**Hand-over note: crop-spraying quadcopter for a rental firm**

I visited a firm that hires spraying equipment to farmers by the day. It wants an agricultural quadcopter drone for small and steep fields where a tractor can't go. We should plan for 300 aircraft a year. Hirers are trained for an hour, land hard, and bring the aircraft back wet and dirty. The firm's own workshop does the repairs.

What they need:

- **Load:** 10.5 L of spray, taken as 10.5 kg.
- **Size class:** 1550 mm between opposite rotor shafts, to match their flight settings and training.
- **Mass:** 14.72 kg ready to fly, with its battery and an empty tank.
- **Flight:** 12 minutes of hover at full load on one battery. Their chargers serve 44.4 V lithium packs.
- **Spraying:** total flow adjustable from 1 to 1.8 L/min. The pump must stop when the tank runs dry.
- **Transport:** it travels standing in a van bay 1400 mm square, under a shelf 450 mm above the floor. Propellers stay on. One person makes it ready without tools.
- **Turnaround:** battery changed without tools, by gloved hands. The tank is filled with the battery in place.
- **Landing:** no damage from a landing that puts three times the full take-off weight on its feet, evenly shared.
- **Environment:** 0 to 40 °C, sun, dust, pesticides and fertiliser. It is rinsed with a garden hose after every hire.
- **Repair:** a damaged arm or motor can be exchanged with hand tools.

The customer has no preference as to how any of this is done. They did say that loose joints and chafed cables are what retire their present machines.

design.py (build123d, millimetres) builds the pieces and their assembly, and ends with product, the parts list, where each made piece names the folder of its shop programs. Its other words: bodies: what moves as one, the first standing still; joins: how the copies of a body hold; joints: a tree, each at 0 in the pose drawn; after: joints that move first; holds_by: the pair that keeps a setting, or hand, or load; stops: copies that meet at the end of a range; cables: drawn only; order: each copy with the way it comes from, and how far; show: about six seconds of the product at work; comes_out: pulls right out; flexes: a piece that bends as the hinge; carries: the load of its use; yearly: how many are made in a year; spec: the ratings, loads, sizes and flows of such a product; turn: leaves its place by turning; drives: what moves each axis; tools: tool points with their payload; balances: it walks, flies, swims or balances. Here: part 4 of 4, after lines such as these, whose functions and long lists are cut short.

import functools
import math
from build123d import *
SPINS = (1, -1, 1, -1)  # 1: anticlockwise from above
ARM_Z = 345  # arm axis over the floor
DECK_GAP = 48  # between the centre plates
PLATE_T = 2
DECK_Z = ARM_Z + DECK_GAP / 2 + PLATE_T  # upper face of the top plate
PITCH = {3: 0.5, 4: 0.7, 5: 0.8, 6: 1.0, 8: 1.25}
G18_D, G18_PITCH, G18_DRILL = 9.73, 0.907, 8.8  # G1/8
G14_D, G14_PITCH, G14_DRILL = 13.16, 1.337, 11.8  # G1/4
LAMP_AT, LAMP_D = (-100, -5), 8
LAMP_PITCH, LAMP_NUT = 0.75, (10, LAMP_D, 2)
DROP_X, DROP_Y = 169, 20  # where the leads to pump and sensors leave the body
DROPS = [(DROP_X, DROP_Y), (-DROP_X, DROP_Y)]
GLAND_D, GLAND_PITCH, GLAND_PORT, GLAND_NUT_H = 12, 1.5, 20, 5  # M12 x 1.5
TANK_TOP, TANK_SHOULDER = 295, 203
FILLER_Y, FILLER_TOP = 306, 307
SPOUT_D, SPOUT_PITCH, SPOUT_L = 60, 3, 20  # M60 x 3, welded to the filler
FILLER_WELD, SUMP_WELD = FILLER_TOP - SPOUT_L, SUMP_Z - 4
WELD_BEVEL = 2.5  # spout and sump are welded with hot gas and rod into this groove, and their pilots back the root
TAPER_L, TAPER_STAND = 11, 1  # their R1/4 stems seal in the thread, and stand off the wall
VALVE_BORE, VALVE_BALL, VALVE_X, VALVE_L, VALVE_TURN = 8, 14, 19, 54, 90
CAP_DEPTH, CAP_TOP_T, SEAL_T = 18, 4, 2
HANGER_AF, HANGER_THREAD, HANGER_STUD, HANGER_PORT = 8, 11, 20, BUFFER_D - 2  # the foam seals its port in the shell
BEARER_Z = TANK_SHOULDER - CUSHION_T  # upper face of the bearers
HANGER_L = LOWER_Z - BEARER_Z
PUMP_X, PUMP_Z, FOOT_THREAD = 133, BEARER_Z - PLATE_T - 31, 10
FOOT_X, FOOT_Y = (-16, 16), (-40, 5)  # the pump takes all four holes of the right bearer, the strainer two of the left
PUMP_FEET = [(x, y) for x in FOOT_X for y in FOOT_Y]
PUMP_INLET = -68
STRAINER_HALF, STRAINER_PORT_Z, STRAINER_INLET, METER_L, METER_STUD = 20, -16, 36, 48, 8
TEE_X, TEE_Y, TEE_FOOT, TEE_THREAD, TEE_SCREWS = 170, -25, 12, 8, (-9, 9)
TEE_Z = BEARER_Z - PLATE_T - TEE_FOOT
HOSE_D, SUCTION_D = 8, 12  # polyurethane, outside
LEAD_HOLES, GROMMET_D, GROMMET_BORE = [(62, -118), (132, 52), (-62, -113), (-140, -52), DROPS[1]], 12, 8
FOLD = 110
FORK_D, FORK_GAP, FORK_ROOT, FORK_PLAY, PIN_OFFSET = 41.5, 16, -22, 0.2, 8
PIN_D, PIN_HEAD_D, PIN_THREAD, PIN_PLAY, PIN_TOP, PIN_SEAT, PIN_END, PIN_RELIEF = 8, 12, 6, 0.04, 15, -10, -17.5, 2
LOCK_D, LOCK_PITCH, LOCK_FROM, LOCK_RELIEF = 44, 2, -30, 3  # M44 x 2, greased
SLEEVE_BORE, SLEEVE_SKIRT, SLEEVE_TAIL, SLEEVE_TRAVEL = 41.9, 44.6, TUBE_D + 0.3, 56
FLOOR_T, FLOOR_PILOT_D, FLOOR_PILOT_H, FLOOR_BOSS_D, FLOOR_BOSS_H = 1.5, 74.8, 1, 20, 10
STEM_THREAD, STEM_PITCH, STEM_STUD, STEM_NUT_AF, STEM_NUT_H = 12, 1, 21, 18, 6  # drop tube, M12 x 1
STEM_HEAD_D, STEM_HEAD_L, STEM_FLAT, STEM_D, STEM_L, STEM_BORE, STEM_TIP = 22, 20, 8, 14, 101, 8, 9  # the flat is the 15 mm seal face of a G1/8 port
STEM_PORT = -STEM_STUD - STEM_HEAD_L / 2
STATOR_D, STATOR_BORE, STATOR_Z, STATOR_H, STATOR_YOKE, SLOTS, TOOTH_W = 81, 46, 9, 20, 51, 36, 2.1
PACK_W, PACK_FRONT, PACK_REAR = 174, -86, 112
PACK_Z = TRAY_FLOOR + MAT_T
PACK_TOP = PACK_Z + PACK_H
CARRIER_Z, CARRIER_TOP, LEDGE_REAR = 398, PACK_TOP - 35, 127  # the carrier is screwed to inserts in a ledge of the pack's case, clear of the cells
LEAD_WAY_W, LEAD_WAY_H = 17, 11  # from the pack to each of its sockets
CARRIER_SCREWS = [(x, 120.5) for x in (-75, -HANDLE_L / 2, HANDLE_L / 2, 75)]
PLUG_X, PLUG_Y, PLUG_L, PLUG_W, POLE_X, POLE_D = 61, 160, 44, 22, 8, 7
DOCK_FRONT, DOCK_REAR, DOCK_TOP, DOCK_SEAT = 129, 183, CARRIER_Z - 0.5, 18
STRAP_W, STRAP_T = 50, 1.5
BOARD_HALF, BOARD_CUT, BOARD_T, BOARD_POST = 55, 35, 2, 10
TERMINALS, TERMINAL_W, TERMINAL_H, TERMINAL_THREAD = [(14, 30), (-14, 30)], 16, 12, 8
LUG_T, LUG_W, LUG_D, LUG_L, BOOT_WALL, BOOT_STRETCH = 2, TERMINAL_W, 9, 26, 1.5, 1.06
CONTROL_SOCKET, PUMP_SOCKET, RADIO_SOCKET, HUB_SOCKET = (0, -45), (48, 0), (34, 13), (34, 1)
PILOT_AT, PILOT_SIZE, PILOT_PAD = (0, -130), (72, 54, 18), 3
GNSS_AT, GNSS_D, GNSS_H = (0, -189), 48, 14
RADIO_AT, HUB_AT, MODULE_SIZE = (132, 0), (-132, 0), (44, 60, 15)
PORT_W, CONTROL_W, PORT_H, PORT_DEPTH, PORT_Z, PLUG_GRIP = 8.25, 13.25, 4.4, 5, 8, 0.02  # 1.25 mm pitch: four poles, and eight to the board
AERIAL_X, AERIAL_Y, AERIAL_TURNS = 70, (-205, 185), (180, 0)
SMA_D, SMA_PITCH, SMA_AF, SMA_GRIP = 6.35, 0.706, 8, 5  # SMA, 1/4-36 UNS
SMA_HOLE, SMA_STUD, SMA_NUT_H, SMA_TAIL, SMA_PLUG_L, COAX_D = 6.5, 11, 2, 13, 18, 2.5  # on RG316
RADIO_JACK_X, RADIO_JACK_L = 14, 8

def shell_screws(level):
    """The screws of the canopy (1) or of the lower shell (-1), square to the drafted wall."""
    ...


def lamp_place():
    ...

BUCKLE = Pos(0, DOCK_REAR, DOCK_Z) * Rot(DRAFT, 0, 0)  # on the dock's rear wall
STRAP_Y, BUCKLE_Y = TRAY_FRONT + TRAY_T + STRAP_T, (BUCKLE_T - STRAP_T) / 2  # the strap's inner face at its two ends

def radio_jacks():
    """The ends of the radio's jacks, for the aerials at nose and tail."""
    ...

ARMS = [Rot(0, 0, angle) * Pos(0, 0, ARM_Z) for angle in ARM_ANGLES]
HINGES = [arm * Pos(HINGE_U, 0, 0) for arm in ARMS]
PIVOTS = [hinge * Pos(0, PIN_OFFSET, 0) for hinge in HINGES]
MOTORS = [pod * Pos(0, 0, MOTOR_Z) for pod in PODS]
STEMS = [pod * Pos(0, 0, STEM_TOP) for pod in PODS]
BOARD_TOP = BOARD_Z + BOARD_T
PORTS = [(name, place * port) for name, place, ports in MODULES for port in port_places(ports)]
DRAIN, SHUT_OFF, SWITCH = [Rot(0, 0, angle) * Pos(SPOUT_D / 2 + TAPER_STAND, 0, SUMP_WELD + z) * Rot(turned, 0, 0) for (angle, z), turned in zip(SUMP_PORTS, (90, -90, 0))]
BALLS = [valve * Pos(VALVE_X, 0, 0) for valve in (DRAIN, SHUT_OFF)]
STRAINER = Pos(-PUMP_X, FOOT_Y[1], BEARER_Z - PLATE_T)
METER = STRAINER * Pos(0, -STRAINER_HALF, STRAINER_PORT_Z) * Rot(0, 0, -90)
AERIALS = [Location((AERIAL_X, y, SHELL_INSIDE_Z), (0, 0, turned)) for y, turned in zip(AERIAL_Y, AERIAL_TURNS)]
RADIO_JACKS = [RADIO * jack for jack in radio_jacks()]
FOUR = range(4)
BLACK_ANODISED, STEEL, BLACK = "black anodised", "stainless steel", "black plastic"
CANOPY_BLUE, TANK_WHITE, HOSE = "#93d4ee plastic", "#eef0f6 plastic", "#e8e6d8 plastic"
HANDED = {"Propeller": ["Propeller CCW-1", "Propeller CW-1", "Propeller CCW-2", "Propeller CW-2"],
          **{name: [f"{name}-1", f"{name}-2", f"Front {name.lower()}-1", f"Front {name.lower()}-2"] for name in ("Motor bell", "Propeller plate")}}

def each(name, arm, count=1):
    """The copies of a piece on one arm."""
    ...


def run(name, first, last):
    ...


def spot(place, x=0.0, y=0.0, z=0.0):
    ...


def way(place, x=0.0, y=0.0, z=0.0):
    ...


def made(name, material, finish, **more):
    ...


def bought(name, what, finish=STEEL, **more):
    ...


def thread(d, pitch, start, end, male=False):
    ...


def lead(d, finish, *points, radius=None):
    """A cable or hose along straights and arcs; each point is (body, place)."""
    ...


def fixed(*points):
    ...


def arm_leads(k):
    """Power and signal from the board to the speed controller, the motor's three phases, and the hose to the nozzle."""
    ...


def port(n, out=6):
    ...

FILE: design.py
def body_leads():
    (lug_x, lug_y), lug_z, leads = TERMINALS[0], BOARD_TOP + TERMINAL_H + LUG_D / 2, []
    for side, colour in ((1, "red rubber"), (-1, "black rubber")):
        for pole in (1, -1):
            start, end = side * (PLUG_X + pole * POLE_X), side * (lug_x + pole * 3.2)
            leads.append(lead(6.3, colour, *fixed((start, PLUG_Y, DOCK_TOP - DOCK_SEAT), (start, PLUG_Y, lug_z), (start, 120 - pole, lug_z), (end, 82 - 2 * pole, lug_z), (end, lug_y + LUG_L, lug_z))))
            leads.append(lead(6.3, colour, *[("battery", (side * PLUG_X + pole * 4.6, y, CARRIER_Z + LEAD_WAY_H / 2)) for y in (PACK_REAR, PLUG_Y - PLUG_W / 2)]))
        leads.append(lead(3, colour, *[("battery", (side * PLUG_X, y, CARRIER_Z + LEAD_WAY_H - 2)) for y in (PACK_REAR, PLUG_Y - PLUG_W / 2)]))
    pilot_z, deck_z, over = DECK_Z + PILOT_PAD + PORT_Z, DECK_Z + PORT_Z, 360
    control, radio, pack, hub, _ = LEAD_HOLES
    coax_ends, coax_x, (nose_y, tail_y) = [spot(jack, z=SMA_PLUG_L - SMA_GRIP) for jack in RADIO_JACKS], RADIO_AT[0] + RADIO_JACK_X, AERIAL_Y
    leads += [
        lead(4, "grey rubber", *fixed(port(0), (*control, pilot_z), (*control, 355), (CONTROL_SOCKET[0], -100, 355), (*CONTROL_SOCKET, 355), (*CONTROL_SOCKET, BOARD_TOP))),
        lead(3, "white rubber", *fixed(port(1), (95, -142, pilot_z), (RADIO_AT[0], -100, pilot_z), (RADIO_AT[0], -60, deck_z), port(5))),
        lead(2.5, "blue rubber", *fixed(port(2), (*pack, pilot_z), (*pack, over), (-PLUG_X, PLUG_Y, over), (-PLUG_X, PLUG_Y, DOCK_TOP - DOCK_SEAT))),
        lead(2.5, "blue rubber", *[("battery", (-PLUG_X, y, CARRIER_Z + LEAD_WAY_H / 2)) for y in (PACK_REAR, PLUG_Y - PLUG_W / 2)]),
        lead(3, "white rubber", *fixed(port(3), (-90, -130, pilot_z), (port(7)[0], -100, pilot_z), (port(7)[0], -60, deck_z), port(7))),
        lead(3, "white rubber", *fixed(port(4), (-62, port(4)[1], pilot_z), (-62, GNSS_AT[1], deck_z), port(12))),
        lead(3, "red rubber", *fixed((*RADIO_SOCKET, BOARD_TOP), (*RADIO_SOCKET, 357), (*radio, 357), (*radio, deck_z), port(6))),
        lead(3, "red rubber", *fixed((*HUB_SOCKET, BOARD_TOP), (*HUB_SOCKET, 353), (-75, -10, 353), (*hub, 353), (*hub, deck_z), port(8))),
        # The lamp's lead lies in a loop on the deck, so that the canopy lifts over 200 mm and can be stood aside before it is unplugged.
        *[lead(1.5, colour, *fixed(*[(x + across * dx, y + out * dx, z) for (x, y, z), across, out in (
            (port(9), 1, 0), (port(9, 112), 1, -1), ((LAMP_AT[0], port(9, 112)[1], deck_z), -1, -1), ((LAMP_AT[0], 50, deck_z), -1, 0), ((*LAMP_AT, 405), -1, 0), (spot(lamp_place(), z=-14), -1, 0))]), radius=8)
          for dx, colour in ((1, "red rubber"), (-1, "black rubber"))],
        lead(COAX_D, "#8a5a3a plastic", *fixed(coax_ends[0], (coax_x, -120, deck_z), (AERIAL_X, nose_y, deck_z), spot(AERIALS[0], z=SMA_TAIL)), radius=13),
        lead(COAX_D, "#8a5a3a plastic", *fixed(coax_ends[1], (coax_x, 110, deck_z), (100, tail_y, deck_z), (100, tail_y, ARM_Z), (AERIAL_X, tail_y, ARM_Z), spot(AERIALS[1], z=SMA_TAIL)), radius=13),
        lead(5, "black rubber", *fixed((*PUMP_SOCKET, BOARD_TOP), (*PUMP_SOCKET, 358), (85, 5, 358), (130, 13, ARM_Z), (*DROPS[0], ARM_Z), (*DROPS[0], 250), (184, 14, TANK_SHOULDER), (184, 8, PUMP_Z), (PUMP_X + 24, 8, PUMP_Z))),
    ]
    to_meter = [(-181, DROP_Y + 1.5, 150), spot(METER, METER_L / 2 - 30, -26, -27), spot(METER, METER_L / 2, 0, -30), spot(METER, METER_L / 2, 0, -11)]
    to_switch = [(-181, DROP_Y - 1.5, 100), spot(SWITCH, 50, -10, 6), spot(SWITCH, 36), spot(SWITCH, 20)]
    for n, dy, reach, last in ((10, 1.5, 26, to_meter), (11, -1.5, 16, to_switch)):
        leads.append(lead(2.5, "grey rubber", *fixed(port(n), port(n, reach), (-DROP_X, port(n, reach)[1], deck_z + 2), (-DROP_X, DROP_Y + dy, deck_z + 2 * dy), (-DROP_X, DROP_Y + dy, 250),
                                                     (-181, DROP_Y + dy, TANK_SHOULDER), *last)))
    outlet_z, strainer_z, keel_front = PUMP_Z - 40, METER.position.Z, -150
    leads += [
        lead(SUCTION_D, HOSE, *fixed(spot(SHUT_OFF, VALVE_L), (-PUMP_X, PUMP_X, SHUT_OFF.position.Z), (-PUMP_X, PUMP_X, strainer_z), spot(STRAINER, 0, STRAINER_INLET, STRAINER_PORT_Z))),
        lead(SUCTION_D, HOSE, *fixed(spot(METER, METER_L), (-PUMP_X, keel_front, strainer_z), (PUMP_X, keel_front, PUMP_Z), (PUMP_X, PUMP_INLET, PUMP_Z))),
        lead(HOSE_D, HOSE, *fixed((PUMP_X + 12, TEE_Y, outlet_z), (TEE_X, TEE_Y, outlet_z), (TEE_X, TEE_Y, TEE_Z - 20)), radius=25),
        lead(HOSE_D, HOSE, *fixed((PUMP_X - 12, TEE_Y, outlet_z), (108, TEE_Y, outlet_z), (85, -45, 104), (50, -78, 102), (-110, -78, 102), (-TEE_X, TEE_Y, outlet_z - 8), (-TEE_X, TEE_Y, TEE_Z - 20))),
    ]
    return leads


def put(names, direction=(0, 0, 1), travel=60, **more):
    return {"put": names if isinstance(names, list) else [names], "from": list(direction), "travel": travel, **more}


def group(name, *steps):
    return {"group": name, "steps": list(steps)}


BELOW = (0, 0, -1)


def arm_steps(k):
    out, back, n = way(ARMS[k], 1), way(ARMS[k], -1), k + 1
    outer, inner = each("Bearing outer", k, 2), each("Bearing inner", k, 2)
    return [
        group(f"bell {n}", put(each("Motor bell", k)), put(each("Motor shaft", k)), put(each("Magnet ring", k), BELOW)),
        group(f"motor {n}", put(each("Motor base", k)), put([outer[0], inner[0]], BELOW), put(each("Bearing spacer", k)), put(each("Wave washer", k)), put([outer[1], inner[1]]),
              put(each("Stator key", k)), put(each("Stator", k) + each("Winding", k)), put(f"@bell {n}"), put(each("Retainer", k), BELOW), put(each("Retainer screw", k), BELOW)),
        group(f"floor {n}", put(each("Pod floor", k)), put(each("Speed controller", k)), put(each("Controller screw", k, 2))),
        group(f"stem {n}", put(each("Drop tube", k)), put(each("Lock nut", k)), put(each("Hose fitting", k), back), put(each("Nozzle", k), BELOW)),
        group(f"pod {n}", put(each("Motor pod", k)), put(f"@motor {n}"), put(each("Motor screw", k, 4), BELOW), put(f"@floor {n}", BELOW),
              put(each("Floor screw", k, 4), BELOW), put(f"@stem {n}", BELOW)),
        group(f"knuckle {n}", put(each("Knuckle", k)), put(each("Hinge bush", k), BELOW), put(each("Friction washer", k), BELOW), put(each("Disc springs", k)),
              put(each("Arm tube", k), out, 100), put(each("Tube screw", k), BELOW)),
        group(f"bung {n}", put(each("Knuckle bung", k)), put(each("Lead tie", k, 2)[1:], in_place="tied")),
        group(f"arm {n}", put(each("Arm root", k)), put(each("Root dowel", k, 4)[:2], BELOW), put(each("Root dowel", k, 4)[2:]), put(each("Port seal", k), out, 90), put(each("Sleeve O-ring", k), out),
              put(f"@knuckle {n}", out), put(each("Hinge pin", k)), put(each("Lock sleeve", k), out, 490), put(each("Hose clip", k, 2), BELOW), put(each("Propeller tie", k), in_place="tied"), put(f"@bung {n}", out, 420),
              put(f"@pod {n}", out, 80), put(each("Locating screw", k), BELOW), put(each("Clamp half", k, 2)[:1]), put(each("Clamp half", k, 2)[1:], BELOW),
              put(each("Clamp screw", k, 2)[:1]), put(each("Clamp screw", k, 2)[1:], BELOW), put(each("Root bung", k), back, 20), put(each("Lead tie", k, 2)[:1], in_place="tied")),
    ]


ARM_PIECES = [("Knuckle", 1), ("Hinge bush", 1), ("Disc springs", 1), ("Friction washer", 1), ("Arm tube", 1), ("Hose clip", 2), ("Propeller tie", 1), ("Tube screw", 1), ("Motor pod", 1), ("Clamp half", 2),
              ("Clamp screw", 2), ("Locating screw", 1), ("Pod floor", 1), ("Floor screw", 4), ("Speed controller", 1), ("Controller screw", 2), ("Drop tube", 1),
              ("Lock nut", 1), ("Hose fitting", 1), ("Nozzle", 1), ("Motor base", 1), ("Motor screw", 4), ("Stator key", 1), ("Stator", 1), ("Winding", 1), ("Bearing outer", 2),
              ("Wave washer", 1), ("Knuckle bung", 1)]
ROTOR_PIECES = [("Bearing inner", 2), ("Bearing spacer", 1), ("Motor shaft", 1), ("Motor bell", 1), ("Magnet ring", 1), ("Retainer", 1), ("Retainer screw", 1),
                ("Propeller", 1), ("Propeller plate", 1), ("Propeller screw", 4)]
ARM_JOINS = [("Root dowel", 4, "Arm root", "press"), ("Port seal", 1, "Arm root", "glue"), ("Hinge bush", 1, "Knuckle", "press"), ("Friction washer", 1, "Knuckle", "glue"),
             ("Arm tube", 1, "Knuckle", "glue"), ("Hose clip", 2, "Arm tube", "glue"), ("Propeller tie", 1, "Arm tube", "glue"), ("Clamp half", 2, "Motor pod", "clamp"), ("Motor pod", 1, "Arm tube", "clamp"),
             ("Stator key", 1, "Motor base", "press"), ("Stator", 1, "Motor base", "glue"), ("Bearing inner", 2, "Motor shaft", "press"), ("Motor shaft", 1, "Motor bell", "press"), ("Magnet ring", 1, "Motor bell", "press"),
             ("Root bung", 1, "Arm root", "press"), ("Knuckle bung", 1, "Knuckle", "press")]
UNSCREWED = (FORK_ROOT - LOCK_FROM + 1) / LOCK_PITCH * 360
PLUGS = ["Control plug-1", *run("Lead plug", 1, len(PORTS) - 1)]
CAP_OFF = CAP_DEPTH / SPOUT_PITCH * 360
STATOR_NAME = "wound outrunner stator 8120, 36 slots, 100 rpm/V, 44.4 V 2.4 kW"
PUMP_NAME = "brushless motor 44 V 60 W with driver and diaphragm pump head, 5 L/min open, bypass valve set to 5 bar"
VALVE_NAME = "PP ball valve, 8 mm bore, R1/4 with sealant and 12 mm push-in port"
BEARING_NAME = "BEARING 6902 2RS C3"
STRAP_NAME, BUCKLE_NAME = "polyester webbing strap 50 mm", "side-release buckle 50 mm with ladder lock and screw-on socket, 1.5 kN"
AL, HARD_AL = "aluminium 6061-T6", "aluminium 7075-T6"
LOCKED = " with locking patch"  # DIN 267-28: the whole aircraft shakes

product = {
    "name": "Crop-spraying quadcopter, 1550 mm, 10.5 L",
    "yearly": 300,
    "pieces": {
        # The centre plates have a glass veil on both faces, and resin on their cut edges
        **made("Lower plate", "carbon fibre", "#34353c plastic"), **made("Top plate", "carbon fibre", "#34353c plastic"), **made("Tank bearer", AL, BLACK_ANODISED),
        **made("Canopy", "ASA", CANOPY_BLUE), **made("Lower shell", "ASA", CANOPY_BLUE), **made("Shell block", AL, BLACK_ANODISED),
        **made("Landing frame", AL, "#2b2c31 paint"), **made("Leg post", "aluminium 6063-T6", BLACK_ANODISED),
        **made("Skid pad", "rubber EPDM", "black rubber"), **made("Leg clamp", "aluminium 6063-T6", BLACK_ANODISED), **made("Leg boot", "foam", "black rubber"),
        **made("Arm root", AL, "aluminium", threads=[thread(LOCK_D, LOCK_PITCH, (FORK_ROOT, 0, 0), (LOCK_FROM, 0, 0), True),
                                                     thread(PIN_THREAD, PITCH[PIN_THREAD], (0, PIN_OFFSET, PIN_SEAT), (0, PIN_OFFSET, PIN_END - 1))]),
        **made("Knuckle", AL, BLACK_ANODISED), **made("Root bung", "rubber EPDM", "black rubber"), **made("Knuckle bung", "rubber EPDM", "black rubber"),
        **made("Hinge pin", "stainless steel 303", STEEL, threads=[thread(PIN_THREAD, PITCH[PIN_THREAD], (0, 0, PIN_END), (0, 0, PIN_SEAT - PIN_RELIEF), True)]),
        **made("Lock sleeve", AL, BLACK_ANODISED, threads=[thread(LOCK_D, LOCK_PITCH, (LOCK_FROM - 1, 0, 0), (FORK_ROOT, 0, 0))]),
        **made("Motor pod", AL, BLACK_ANODISED), **made("Clamp half", AL, BLACK_ANODISED),
        **made("Pod floor", AL, BLACK_ANODISED, threads=[thread(STEM_THREAD, STEM_PITCH, (0, 0, -FLOOR_T - FLOOR_BOSS_H), (0, 0, FLOOR_PILOT_H))]),
        **made("Drop tube", AL, BLACK_ANODISED, threads=[thread(STEM_THREAD, STEM_PITCH, (0, 0, 0), (0, 0, 2 - STEM_STUD), True)]),
        **made("Motor base", AL, BLACK_ANODISED), **made("Motor bell", AL, BLACK_ANODISED), **made("Front motor bell", AL, "aluminium", folder="motor_bell"),
        **made("Motor shaft", "stainless steel 303", STEEL),
        **made("Bearing spacer", HARD_AL, "aluminium"), **made("Propeller plate", AL, BLACK_ANODISED), **made("Front propeller plate", AL, "aluminium", folder="propeller_plate"),
        # Tank and cap are UV-stabilised grades
        **made("Tank", "HDPE", TANK_WHITE), **made("Tank spout", "HDPE", TANK_WHITE, threads=[thread(SPOUT_D, SPOUT_PITCH, (0, 0, SPOUT_L), (0, 0, WELD_BEVEL), True)]),
        **made("Filler cap", "PP", "#5fc1ef plastic", threads=[thread(SPOUT_D, SPOUT_PITCH, (0, 0, -CAP_DEPTH), (0, 0, -5))]),
        **made("Sump", "HDPE", TANK_WHITE),
        **made("Cap seal", "rubber EPDM", "black rubber"), **made("Tank cushion", "rubber EPDM", "black rubber"),
        **made("Tank hanger", AL, BLACK_ANODISED, threads=[thread(4, PITCH[4], (0, 0, end), (0, 0, abs(end - HANGER_THREAD))) for end in (0, HANGER_L)]),
        **made("Battery tray", "aluminium 5052-H32", BLACK_ANODISED), **made("Battery mat", "foam", "black rubber"), **made("Dock gasket", "rubber EPDM", "black rubber"),
        **made("Battery dock", "PC-ABS V0", BLACK), **made("Plug carrier", "PC-ABS V0", "#26282e plastic"),
        **made("Damping pad", "foam", "grey rubber"),
        **made("Power board", "FR4", "green plastic"),

        **bought("Arm tube", "roll-wrapped carbon tube 38 x 35, ground outside to h9, cut and drilled", "#34353c plastic", material="carbon fibre", grams=115),
        **bought("Propeller CCW", "carbon propeller 30.5 x 9.7 in, anticlockwise", "#3f424d plastic", material="carbon fibre", grams=105),
        **bought("Propeller CW", "carbon propeller 30.5 x 9.7 in, clockwise", "#3f424d plastic", material="carbon fibre", grams=105),
        **bought("Stator", STATOR_NAME, "steel", grams=235), **bought("Winding", STATOR_NAME, "copper", grams=120),
        **bought("Magnet ring", "outrunner rotor ring 90 mm with 42 magnets", "blackened steel", grams=165),
        **bought("Bearing outer", BEARING_NAME), **bought("Bearing inner", BEARING_NAME),
        **bought("Wave washer", "wave washer for a 28 mm bearing, 2 free, 50 N at 0.8", "blackened steel", grams=0.5),
        **bought("Speed controller", "potted sensorless speed controller 44 V 80 A", "#3a3d44 plastic", grams=60),
        **bought("Battery", "hard-cased lithium-polymer pack 12S 44.4 V 16 Ah 15C with 250 A slow fuse, protection that carries 250 A and cuts a short circuit within 10 ms, balancer, thermistor, CAN monitor and separate charge switch", "#2c2e35 plastic", grams=4200,
                 threads=[thread(3, PITCH[3], (x, y, CARRIER_Z - PACK_Z), (x, y, CARRIER_Z - PACK_Z - 9)) for x, y in CARRIER_SCREWS]),
        **bought("Battery socket", "anti-spark blind-mate socket, two 7 mm contacts of 150 A, four for signals and two separate ones for charging", "white plastic", inside=BLACK, grams=26),
        **bought("Dock plug", "anti-spark blind-mate plug that floats 1 mm, two 7 mm contacts of 150 A and four for signals", "white plastic", grams=24),
        **bought("Strap", STRAP_NAME, "#2f3036 plastic", material="fabric", grams=2), **bought("Strap flap", STRAP_NAME, "#2f3036 plastic", material="fabric", grams=15),
        **bought("Buckle socket", BUCKLE_NAME, BLACK, material="acetal (POM)", grams=9), **bought("Buckle plug", BUCKLE_NAME, BLACK, material="acetal (POM)", grams=8),
        **bought("Buckle nut", "ISO10511 M4"), **bought("Strap nut", "ISO10511 M4"), **bought("Handle nut", "ISO10511 M4"),
        **bought("Handle", "polyester webbing 20 mm, 330 long, sewn into a loop with two 4.5 mm holes", "#2f3036 plastic", material="fabric", grams=7),
        **bought("Arm socket", "XT60PW socket, 60 A", "yellow plastic", grams=4), **bought("Arm plug", "XT60 plug, 60 A", "yellow plastic", grams=4),
        **bought("Main terminal", "press-fit terminal M8, 36 pins, 250 A continuous", "brass", grams=21,
                 threads=[thread(TERMINAL_THREAD, PITCH[TERMINAL_THREAD], (0, 0, TERMINAL_H), (0, 0, 1))]),
        **bought("Cable lug", "tubular ring lug 16 mm2, M8", "copper", grams=9),
        **bought("Terminal boot", "insulating boot for an M8 terminal", "black rubber", material="silicone", grams=3),
        **bought("Flight controller", "flight controller with gyroscopes, accelerometers and barometer, 5 V 3 W", "#4a4d55 plastic", grams=85),
        **bought("Satellite receiver", "GPS, GLONASS and BeiDou receiver with compass, 5 V 1 W", BLACK, grams=35),
        **bought("Radio", "2 km data link and control receiver with fan and two SMA jacks, 12 V 5 W", BLACK, grams=60,
                 threads=[thread(SMA_D, SMA_PITCH, spot(jack), spot(jack, z=-RADIO_JACK_L), True) for jack in radio_jacks()]),
        **bought("Aerial", "sealed dipole aerial 2.4 GHz, SMA, with detent knuckle", BLACK, grams=11, threads=[thread(SMA_D, SMA_PITCH, (0, 0, SMA_GRIP), (0, 0, 0))]),
        **bought("Aerial jack", "SMA bulkhead jack, crimped on RG316", "brass", grams=4, threads=[thread(SMA_D, SMA_PITCH, (0, 0, 0), (0, 0, -SMA_STUD), True)]),
        **bought("Aerial washer", "rubber sealing washer 6.4 x 10 x 1", "black rubber", material="rubber EPDM", grams=0.05),
        **bought("Aerial nut", "SMA panel nut 1/4-36", "brass", grams=0.4, threads=[thread(SMA_D, SMA_PITCH, (0, 0, 0), (0, 0, SMA_NUT_H))]),
        **bought("Aerial plug", "SMA plug, crimped on RG316", "brass", grams=3, threads=[thread(SMA_D, SMA_PITCH, (0, 0, -SMA_GRIP), (0, 0, 0))]),
        **bought("Bus hub", "CAN hub with current-limited 5 V ports for flow, level and lamp, 12 V 1 W", BLACK, grams=35),
        **bought("Lead plug", "keyed signal plug, 1.25 mm pitch, 4 poles", "white plastic", grams=1),
        **bought("Control plug", "keyed signal plug, 1.25 mm pitch, 8 poles", "white plastic", grams=1),
        **bought("Status lamp", "sealed panel lamp 8 mm, 5 V", "#6bbde6 plastic", grams=3, threads=[thread(LAMP_D, LAMP_PITCH, (0, 0, 0), (0, 0, -14), True)]),
        **bought("Lamp nut", "panel nut M8 x 0.75", grams=0.5, threads=[thread(LAMP_D, LAMP_PITCH, (0, 0, 0), (0, 0, LAMP_NUT[2]))]),
        **bought("Pump", PUMP_NAME, BLACK, grams=300, threads=[thread(4, PITCH[4], (x, y, BEARER_Z - PLATE_T - PUMP_Z), (x, y, BEARER_Z - PLATE_T - PUMP_Z - FOOT_THREAD)) for x, y in PUMP_FEET]),
        **bought("Pump rotor", PUMP_NAME, "aluminium", grams=80),
        **bought("Flow meter", "turbine flow meter, G1/4 with captive seal and 12 mm push-in port, 0.3 to 6 L/min, 5 V, lead with sealed plug", BLACK, grams=30,
                 threads=[thread(G14_D, G14_PITCH, (0, 0, 0), (-METER_STUD, 0, 0), True)]),
        **bought("Strainer", "line strainer with screw-off bowl, 50 mesh, 12 mm push-in port and G1/4", "blue plastic", material="PP", grams=45,
                 threads=[thread(G14_D, G14_PITCH, (0, -STRAINER_HALF, STRAINER_PORT_Z), (0, METER_STUD + 2 - STRAINER_HALF, STRAINER_PORT_Z)),
                          *[thread(4, PITCH[4], (x, 0, 0), (x, 0, -FOOT_THREAD)) for x in FOOT_X]]),
        **bought("Valve body", VALVE_NAME, BLACK, material="PP", grams=13, threads=[thread(G14_D, G14_PITCH, (0, 0, 0), (-TAPER_L, 0, 0), True)]),
        **bought("Valve ball", VALVE_NAME, "blue plastic", material="PP", grams=3),
        **bought("Level switch", "optical level switch, R1/4 with sealant, 5 V, lead with sealed plug", "white plastic", grams=8,
                 threads=[thread(G14_D, G14_PITCH, (0, 0, 0), (-TAPER_L, 0, 0), True)]),
        **bought("Vent", "push-in duckbill breather for a 6 mm hole, 5 L/min", "#8fd0f0 plastic", material="silicone", grams=0.4),
        **bought("Weep valve", "push-in duckbill valve for a 6 mm hole in a 1.5 mm wall", "black rubber", material="silicone", grams=0.2),
        **bought("Nozzle", "nozzle body G1/4 with gasket, anti-drip valve and hollow-cone tip, 0.38 L/min at 2.8 bar", BLACK, grams=20, threads=[thread(G14_D, G14_PITCH, (0, 0, 0), (0, 0, 1 - STEM_TIP))]),
        **bought("Hose fitting", "push-in fitting G1/8 with captive seal, for 8 mm hose", BLACK, grams=7, threads=[thread(G18_D, G18_PITCH, (0, 0, 0), (0, 0, -5.5), True)]),
        **bought("Hose tee", "push-in tee for 8 mm hose, with foot", BLACK, grams=12, threads=[thread(3, PITCH[3], (0, y, TEE_FOOT), (0, y, TEE_FOOT - TEE_THREAD)) for y in TEE_SCREWS]),
        **bought("Hose clip", "adhesive saddle clip for 8 mm hose", BLACK, material="PA6", grams=1.5),
        **bought("Propeller tie", "hook-and-loop strap 20 x 330, glued on by one end", "#e8702a plastic", material="fabric", grams=5),
        **bought("Shell washer", "rubber sealing washer 3 x 7 x 1", "black rubber", material="rubber EPDM", grams=0.05),
        **bought("Grommet", "split push-in grommet 12 x 8 for 2 mm plate", "black rubber", material="rubber EPDM", grams=0.7),
        **bought("Cable gland", "GLAND M12", BLACK, material="PA6"),  # the left one has a two-hole insert
        **bought("Gland nut", "gland lock nut M12 x 1.5", BLACK, material="PA6", grams=0.6, threads=[thread(GLAND_D, GLAND_PITCH, (0, 0, 0), (0, 0, GLAND_NUT_H))]),
        **bought("Gland seal", "closed-cell foam tube 21 x 16, cut 8 long", "black rubber", material="foam", grams=0.2),
        **bought("Hatch plug", "closed blanking grommet for a 100 mm hole in thin sheet", "black rubber", material="rubber EPDM", grams=20),
        **bought("Lead tie", "cable tie 3.6 mm", BLACK, material="PA6", grams=0.4),
        **bought("Tank buffer", "closed-cell foam tube 48 x 10, cut 33 long", "black rubber", material="foam", grams=4),
        **bought("Hanger bush", "rubber bush 21 x 8.5 x 10", "black rubber", material="rubber EPDM", grams=3),
        **bought("Port seal", "closed-cell foam tube 51 x 40, cut 11 long", "#d8dade rubber", material="foam", grams=0.9),
        **{name: {"bought": f"EPDM T-section seal 8 x 2.5, cut for the {name.split()[0].lower()}", "finish": "black rubber", "material": "rubber EPDM", "grams": 3.5}
           for name in ("Nose seal", "Tail seal", "Side seal")},
        **bought("Bay seal", "self-adhesive sponge rubber strip, 8 wide", "black rubber", material="foam", grams=2),
        **bought("Sill seal", "self-adhesive sponge rubber strip 5 x 5", "black rubber", material="foam", grams=1),
        **bought("Corner bead", "bead of neutral-cure silicone sealant", "black rubber", material="silicone", grams=1),
        **bought("Hinge bush", "steel-backed PTFE plain bush 8 x 10 x 10", "steel", grams=2),
        **bought("Disc springs", "four stainless disc springs DIN 2093 A 16, stacked two and two: 4.3 free, 2 kN at 3.8", grams=4),
        **bought("Friction washer", "vulcanised-fibre friction washer 10.2 x 20 x 1", "#8a3b2a plastic", grams=0.3),
        **bought("Sleeve O-ring", "ORING 42x1.5", "black rubber", material="rubber EPDM"),
        **bought("Standoff", "hexagon standoff M4 x 48, aluminium", "#b02020 paint", grams=4, threads=[thread(4, PITCH[4], (0, 0, 0), (0, 0, DECK_GAP))]),
        **bought("Board post", "hexagon standoff M3 x 10, aluminium", "aluminium", grams=0.6, threads=[thread(3, PITCH[3], (0, 0, 0), (0, 0, BOARD_POST))]),
        **bought("Retainer", "large washer ISO 7093 M6", grams=2.8), **bought("Lock nut", "ISO4035 M12x1"),
        **bought("Root dowel", "ISO2338 4x8"), **bought("Stator key", "ISO2338 3x10"),
        **{name: {"bought": size + LOCKED, "finish": STEEL} for size, names in {
            "ISO7380 M3x5": ["Locating screw"], "ISO7380 M3x6": ["Board screw", "Post screw"], "ISO7380 M3x8": ["Block screw", "Shell screw", "Floor screw", "Tee screw"],
            "ISO7380 M3x22": ["Carrier screw"], "ISO7380 M4x8": ["Strap screw"], "ISO7380 M4x12": ["Buckle screw"],
            "ISO7380 M4x10": ["Standoff screw", "Motor screw", "Pump screw", "Strainer screw", "Hanger screw"], "ISO7380 M4x16": ["Dock screw", "Handle screw"],
            "ISO7380 M6x12": ["Retainer screw"], "ISO7380 M8x10": ["Terminal screw"], "ROD M4x20": ["Hanger stud"], "ISO4026 M4x4": ["Tube screw"],
            "ISO4762 M3x5": ["Controller screw"], "ISO4762 M4x10": ["Root screw"], "ISO4762 M4x12": ["Pinch screw"], "ISO4762 M5x60": ["Leg screw"]}.items() for name in names},
        **bought("Propeller screw", "ISO7380 M4x20" + LOCKED, "blackened steel"), **bought("Clamp screw", "ISO4762 M3x16" + LOCKED, "blackened steel"),
    },
    "bodies": {
        "frame": ["Lower plate-1"],
        **{f"arm {k + 1}": [copy for name, count in ARM_PIECES for copy in each(name, k, count)] + each("Lead tie", k, 2)[1:] for k in FOUR},
        **{f"sleeve {k + 1}": each("Lock sleeve", k) for k in FOUR},
        **{f"rotor {k + 1}": [copy for name, count in ROTOR_PIECES for copy in each(name, k, count)] for k in FOUR},
        "pump rotor": ["Pump rotor-1"],
        "filler cap": ["Filler cap-1", "Vent-1", "Cap seal-1"],
        "drain ball": ["Valve ball-1"], "shut-off ball": ["Valve ball-2"],
        "strap flap": ["Strap flap-1", "Buckle plug-1"],
        "battery": ["Battery-1", "Plug carrier-1", *run("Battery socket", 1, 2), *run("Carrier screw", 1, 4), "Handle-1", *run("Handle screw", 1, 2), *run("Handle nut", 1, 2)],
    },
    "joins": [
        *[[copy, *each(other, k), how] for k in FOUR for name, count, other, how in ARM_JOINS for copy in each(name, k, count)],
        *[[f"{name}-{k + 1}", f"Landing frame-{frame}", how] for k, frame in enumerate((1, 2, 2, 1)) for name, how in (("Leg clamp", "clamp"), ("Skid pad", "glue"))],
        *[[f"Bearing outer-{2 * k + 1}", f"Motor base-{k + 1}", "press"] for k in FOUR],
        *[[copy, "Power board-1", "solder"] for copy in run("Arm socket", 1, 4)],
        *[[f"{name}-{n}", holder, "press"] for n in (1, 2) for name, holder in (
            ("Main terminal", "Power board-1"), ("Terminal boot", f"Main terminal-{n}"))],
        *[[copy, "Lower shell-1", "glue"] for copy in ("Nose seal-1", "Tail seal-1", *run("Side seal", 1, 2), *run("Leg boot", 1, 4))],
        *[[f"Gland seal-{n}", f"Cable gland-{n}", "glue"] for n in (1, 2)],
        *[[tie, f"{name}-{k + 1}", "clamp"] for k in FOUR for tie, name in zip(each("Lead tie", k, 2), ("Root bung", "Knuckle bung"))],
        *[[copy, "Battery tray-1", "glue"] for copy in ("Battery mat-1", "Bay seal-1", "Sill seal-1", *run("Corner bead", 1, 2))],
        *[[f"Tank cushion-{k + 1}", f"Tank bearer-{bearer}", "glue"] for k, bearer in enumerate((1, 2, 2, 1))],
        *[[f"Hanger bush-{k + 1}", f"Tank hanger-{k + 1}", "press"] for k in FOUR],
        # The plugs are only plugged in, and held by their contacts and latches
        *[[f"Arm plug-{k + 1}", f"Arm socket-{k + 1}", "press"] for k in FOUR],
        *[[plug, name, "press"] for plug, (name, _) in zip(PLUGS, PORTS)],
        # The modules sit on acrylic foam tape
        *[[copy, "Top plate-1", "glue"] for copy in ("Damping pad-1", "Satellite receiver-1", "Radio-1", "Bus hub-1")],
        *[[f"{name}-{n}", holder, "glue"] for n in (1, 2) for name, holder in (("Dock plug", "Battery dock-1"), ("Battery socket", "Plug carrier-1"))],
        *[[copy, "Tank-1", "weld"] for copy in ("Tank spout-1", "Sump-1")],  # with hot gas; the rod that fills the groove is left out
        ["Flight controller-1", "Damping pad-1", "glue"], ["Strap flap-1", "Buckle plug-1", "tie"],
    ],
    "joints": [
        *[{"name": f"fold {k + 1}", "type": "hinge", "on": "frame", "moves": f"arm {k + 1}", "at": spot(PIVOTS[k]), "axis": [0, 0, 1], "range": [0, FOLD],
           "after": {f"lock {k + 1}.slide": SLEEVE_TRAVEL}, "holds_by": [f"Friction washer-{k + 1}", f"Arm root-{k + 1}"]} for k in FOUR],
        # The sleeve's first 9 mm are four and a half turns of its thread; then it slides out on the tube, and folds with the arm.
        *[{"name": f"lock {k + 1}", "type": "turn-slide", "on": f"arm {k + 1}", "moves": f"sleeve {k + 1}", "at": spot(HINGES[k]), "axis": way(ARMS[k], 1),
           "range": {"slide": [0, SLEEVE_TRAVEL], "turn": [0, UNSCREWED]}, "holds_by": [f"Sleeve O-ring-{k + 1}", f"Lock sleeve-{k + 1}"]} for k in FOUR],
        *[{"name": f"rotor {k + 1}", "type": "hinge", "on": f"arm {k + 1}", "moves": f"rotor {k + 1}", "at": spot(MOTORS[k], z=STATOR_Z + STATOR_H / 2), "axis": [0, 0, 1]} for k in FOUR],
        {"name": "pump", "type": "hinge", "on": "frame", "moves": "pump rotor", "at": [PUMP_X, 20, PUMP_Z], "axis": [0, 1, 0]},
        {"name": "filler", "type": "screw", "on": "frame", "moves": "filler cap", "at": [0, FILLER_Y, FILLER_TOP], "axis": [0, 0, 1], "pitch": SPOUT_PITCH, "range": [0, CAP_OFF], "comes_out": True},
        *[{"name": name, "type": "hinge", "on": "frame", "moves": f"{name} ball", "at": spot(BALLS[k]), "axis": way(BALLS[k], z=1), "range": turns,
           "holds_by": [f"Valve ball-{k + 1}", f"Valve body-{k + 1}"]} for k, (name, turns) in enumerate((("drain", [-VALVE_TURN, 0]), ("shut-off", [0, VALVE_TURN])))],
        {"name": "strap", "type": "hinge", "on": "frame", "moves": "strap flap", "at": [0, STRAP_Y, PACK_TOP + STRAP_T], "axis": [1, 0, 0], "range": [0, 100],
         "flexes": "Strap flap-1", "holds_by": ["Buckle plug-1", "Buckle socket-1"]},
        {"name": "battery", "type": "slide", "on": "frame", "moves": "battery", "at": [0, 0, PACK_Z], "axis": [0, 0, 1], "range": [0, 90], "after": {"strap": 100}, "comes_out": True,
         "holds_by": "hand"},  # only while it is lifted; at home the strap holds it down on the mat and the guide holds it in place
    ],
    "stops": [*[{"joint": f"fold {k + 1}", "at": end, "between": [f"Knuckle-{k + 1}", f"Arm root-{k + 1}"]} for k in FOUR for end in (0, FOLD)],
              *[{"joint": f"lock {k + 1}.slide", "at": end, "between": [f"Lock sleeve-{k + 1}", other]} for k in FOUR
                for end, other in ((0, f"Knuckle-{k + 1}"), (SLEEVE_TRAVEL, f"Hose clip-{2 * k + 1}"))],
              {"joint": "battery", "at": 0, "between": ["Battery-1", "Battery mat-1"]}],
    # 100 rpm/V is 0.095 N m/A: 35 A rated and 53 A peak. 3600 rpm at full thrust.
    "drives": [*[{"joint": f"rotor {k + 1}", "by": [f"Stator-{k + 1}", f"Magnet ring-{k + 1}"], "rated": 3.3, "peak": 5, "speed": 21600} for k in FOUR],
               {"joint": "pump", "by": ["Pump-1", "Pump rotor-1"], "rated": 0.15, "peak": 0.3, "speed": 21000}],
    "tools": [{"on": "Tank-1", "at": [0, 0, TANK_SHOULDER], "payload_kg": 10.5}],
    "carries": [{"on": ["Tank-1"], "newtons": 103}],
    "balances": True,
    # Supply rails
    #   44.4 V: the pack, behind its own 250 A slow fuse. The right plug is plus and the left minus, each with two 150 A contacts and two 8 AWG leads
    #           to a 250 A terminal on the board. 77 A in hover, 140 A at the motors' rating, 212 A for up to 10 s.
    #           Lifting the pack out of the dock cuts every drive; in flight the stick command stops the motors.
    #           The charger's cups have a lead of their own to the pack's charge switch, which is open until the monitor finds a charger.
    #   12 V 1 A: 100 V regulator U1 on the board, behind a 1 A fuse, for radio and hub, each behind a resettable fuse of its own.
    #             The radio takes 0.42 A; its fuse holds 1.1 A, and 0.75 A at 60 C.
    #   5 V 1 A: 100 V regulator U2, behind a 1 A fuse, for the flight controller and its receiver alone.
    # Loads
    #   Rotor motors: three 3 mm phase leads from the 80 A controller in the pod, which limits their current to 53 A.
    #                 It has two 12 AWG wires from its XT60 and a signal pair from the board, clamped in a bung on each side of the fold.
    #   Pump: driver inside; one lead with 44.4 V (3 A fuse on the board) and its speed signal.
    #   Flight controller: an eight-core lead to the board with 5 V, pack voltage and the five speed signals; one lead each to radio, receiver and hub;
    #                      one to the left plug's signal contacts, for current, charge, temperature and cell voltages from the pack's monitor.
    #   Radio: a coaxial lead to each aerial's jack in the lower shell.
    #   Flow meter and level switch: one lead each to the hub. Status lamp: two cores from the hub.
    #   The sealed plugs on the board and in the three leads to the tank, the phase connectors and the sleeving in the folds are left out
    # Liquid: tank, sump, shut-off valve, 12 mm hose, strainer, flow meter, 12 mm hose, pump with its bypass, 8 mm hoses, a tee on each side, drop tubes, nozzles.
    #         The second valve on the sump drains the tank.
    "cables": [*body_leads(), *[cable for k in FOUR for cable in arm_leads(k)]],
    "order": [
        *[step for k in FOUR for step in arm_steps(k)],
        group("board", put("Power board-1"), put(run("Arm socket", 1, 4) + run("Main terminal", 1, 2)), put(run("Board post", 1, 4), BELOW), put(run("Board screw", 1, 4))),
        group("tray", put("Battery tray-1"), put(run("Corner bead", 1, 2), travel=90), put("Bay seal-1", BELOW, 100), put("Sill seal-1", BELOW), put("Battery mat-1", travel=90)),
        group("dock", put("Battery dock-1"), put(run("Dock plug", 1, 2)), put(["Buckle socket-1", "Buckle plug-1"], way(BUCKLE, y=1), 20),
              put(run("Buckle screw", 1, 2), way(BUCKLE, y=1), 20), put(run("Buckle nut", 1, 2), way(BUCKLE, y=-1), 10), put("Dock gasket-1", BELOW)),
        group("pump", put("Tank bearer-1"), put(["Pump-1", "Pump rotor-1"], BELOW), put(run("Pump screw", 1, 4)), put("Hose tee-1", BELOW), put(run("Tee screw", 1, 2)),
              put(["Tank cushion-1", "Tank cushion-4"])),
        group("line strainer", put("Strainer-1"), put("Flow meter-1", way(METER, 1))),
        group("strainer", put("Tank bearer-2"), put("@line strainer", BELOW), put(run("Strainer screw", 1, 2)), put("Hose tee-2", BELOW), put(run("Tee screw", 3, 4)),
              put(run("Tank cushion", 2, 3))),
        group("tank", put("Tank-1"), put("Tank spout-1"), put("Sump-1", BELOW),
              *[put([f"Valve body-{n}", f"Valve ball-{n}"], way(valve, 1), 20) for n, valve in ((1, DRAIN), (2, SHUT_OFF))], put("Level switch-1", way(SWITCH, 1), 25)),
        group("shell", put("Lower shell-1"), put(["Nose seal-1", "Tail seal-1", *run("Side seal", 1, 2), *run("Leg boot", 1, 4), "Weep valve-1", *run("Aerial jack", 1, 2)]),
              put(run("Aerial washer", 1, 2), BELOW), put(run("Aerial nut", 1, 2), BELOW)),

        group("filler", put("Filler cap-1"), put("Vent-1"), put("Cap seal-1", BELOW)),
        group("canopy", put("Canopy-1"), put("Status lamp-1", way(lamp_place(), z=1)), put("Lamp nut-1", way(lamp_place(), z=-1), 20)),
        group("carrier", put("Plug carrier-1"), put("Handle-1"), put(run("Handle nut", 1, 2), (0, 1, 0), 40), put(run("Handle screw", 1, 2) + run("Battery socket", 1, 2), BELOW)),
        group("pack", put("Battery-1"), put("@carrier"), put(run("Carrier screw", 1, 4))),
        *[group(f"gear {n}", put(f"Landing frame-{n}"), put([f"Skid pad-{p}" for p in pads], BELOW)) for n, pads in ((1, (1, 4)), (2, (2, 3)))],
        put("Lower plate-1"), put("@board"), put(run("Post screw", 1, 4), BELOW), put(run("Cable gland", 1, 2), BELOW), put(run("Gland nut", 1, 2)), put(run("Gland seal", 1, 2), BELOW),
        put(run("Standoff", 1, 12) + run("Shell block", 1, 4)), put(run("Standoff screw", 1, 8) + run("Block screw", 1, 4) + run("Hanger stud", 1, 4), BELOW), put(run("Tank hanger", 1, 4), BELOW),
        *[put(f"@arm {k + 1}") for k in FOUR], put(run("Root screw", 1, 16), BELOW),
        *[put(f"Arm plug-{k + 1}", way(ARMS[k], 1), 15) for k in FOUR],
        put(run("Leg post", 1, 4)), put("Top plate-1"), put(run("Root screw", 17, 32) + run("Block screw", 5, 8) + run("Standoff screw", 9, 14)),
        put("@shell", BELOW, 170), *[put(f"Shell {name}-{n}", way(place, z=1), 15) for n, place in enumerate(shell_screws(-1), 1) for name in ("washer", "screw")],
        put(run("Leg clamp", 1, 4), BELOW), put(run("Leg screw", 1, 8), travel=70),
        put("@tray"), put(run("Standoff screw", 15, 16)), put("@dock"), put(run("Dock screw", 1, 4)),
        # The dock's leads come crimped in their lugs, which go down the slots ahead of it and are bolted on through the hand hole.
        put(run("Cable lug", 1, 2)), put(run("Terminal screw", 1, 2)), put(run("Terminal boot", 1, 2)), put(run("Grommet", 1, len(LEAD_HOLES)), travel=10), put("Hatch plug-1"),
        put(["Strap-1", "Strap flap-1"], travel=90), put(run("Strap screw", 1, 2), (0, 1, 0), 20), put(run("Strap nut", 1, 2), (0, -1, 0), 20),
        put(["Damping pad-1", "Satellite receiver-1", "Radio-1", "Bus hub-1"]), put("Flight controller-1"),
        *[put(plug, way(place, 1), 12) for plug, (_, place) in zip(PLUGS, PORTS)], *[put(f"Aerial plug-{n}", way(jack, z=1), 12) for n, jack in enumerate(RADIO_JACKS, 1)],
        put("@gear 1", (1, 0, 0), 80), put("@gear 2", (-1, 0, 0), 80),
        put([f"Pinch screw-{n}" for n in (1, 2, 3, 4)], (0, 1, 0), 20), put([f"Pinch screw-{n}" for n in (5, 6, 7, 8)], (0, -1, 0), 20),
        put(run("Tank buffer", 1, 4), BELOW, 130), put(run("Hanger bush", 1, 4), BELOW, 70), put("@tank", BELOW, 320), put("@pump", BELOW), put("@strainer", BELOW), put(run("Hanger screw", 1, 4), BELOW),
        put("@filler"), put(run("Aerial", 1, 2), BELOW, 15),
        put("@canopy", travel=130), *[put(f"Shell {name}-{n}", way(place, z=1), 15) for n, place in enumerate(shell_screws(1), 5) for name in ("washer", "screw")],
        put(HANDED["Propeller"]), put(HANDED["Propeller plate"]), put(run("Propeller screw", 1, 16)),
        put("@pack", travel=100, aside={copy: [0, 0, 200] for copy in ("Strap flap-1", "Buckle plug-1")}),  # the strap is held open
    ],
    "show": [
        {"move": {f"lock {k + 1}.{part}": to for k in FOUR for part, to in (("turn", UNSCREWED), ("slide", SLEEVE_TRAVEL))}, "seconds": 0.5},
        {"move": {f"fold {k + 1}": FOLD for k in FOUR}, "seconds": 1},
        {"move": {f"fold {k + 1}": 0 for k in FOUR}, "seconds": 1},
        {"move": {f"lock {k + 1}.{part}": 0 for k in FOUR for part in ("turn", "slide")}, "seconds": 0.5},
        {"move": {**{f"rotor {k + 1}": 1800 * SPINS[k] for k in FOUR}, "pump": 1800}, "seconds": 4, "steady": True},
    ],
    # Loads: a rotor's peak torque and thrust, and twice the pressure at which the pump's bypass opens.
    "spec": {"grams": 14720, "size": [None, None, 450], "volts": 44.4, "watts": 3100, "run_hours": 0.2,
             "loads": [{"joint": "rotor 1", "newton_metres": 5}, {"on": "Motor bell-1", "newtons": 124, "way": [0, 0, 1]}, {"in": "Drop tube-1", "bar": 10}],
             "flows": [*[{"of": "water", "bar": 0.03, "in": [0, FILLER_Y, FILLER_WELD], "out": spot(valve, VALVE_L - 2), "open": {name: is_open}, "shut": {name: is_open + VALVE_TURN}, "bore": VALVE_BORE}
                         for name, valve, is_open in (("shut-off", SHUT_OFF, 0), ("drain", DRAIN, -VALVE_TURN))],
                       {"of": "water", "bar": 0.03, "in": spot(STRAINER, 0, STRAINER_INLET - 2, STRAINER_PORT_Z), "out": spot(METER, METER_L - 2), "bore": VALVE_BORE},
                       {"of": "water", "bar": 2.8, "in": spot(STEMS[0], -STEM_FLAT - 18, 0, STEM_PORT), "out": spot(STEMS[0], 0, 0, STEM_TIP - STEM_L - 44), "bore": 1}]},
}
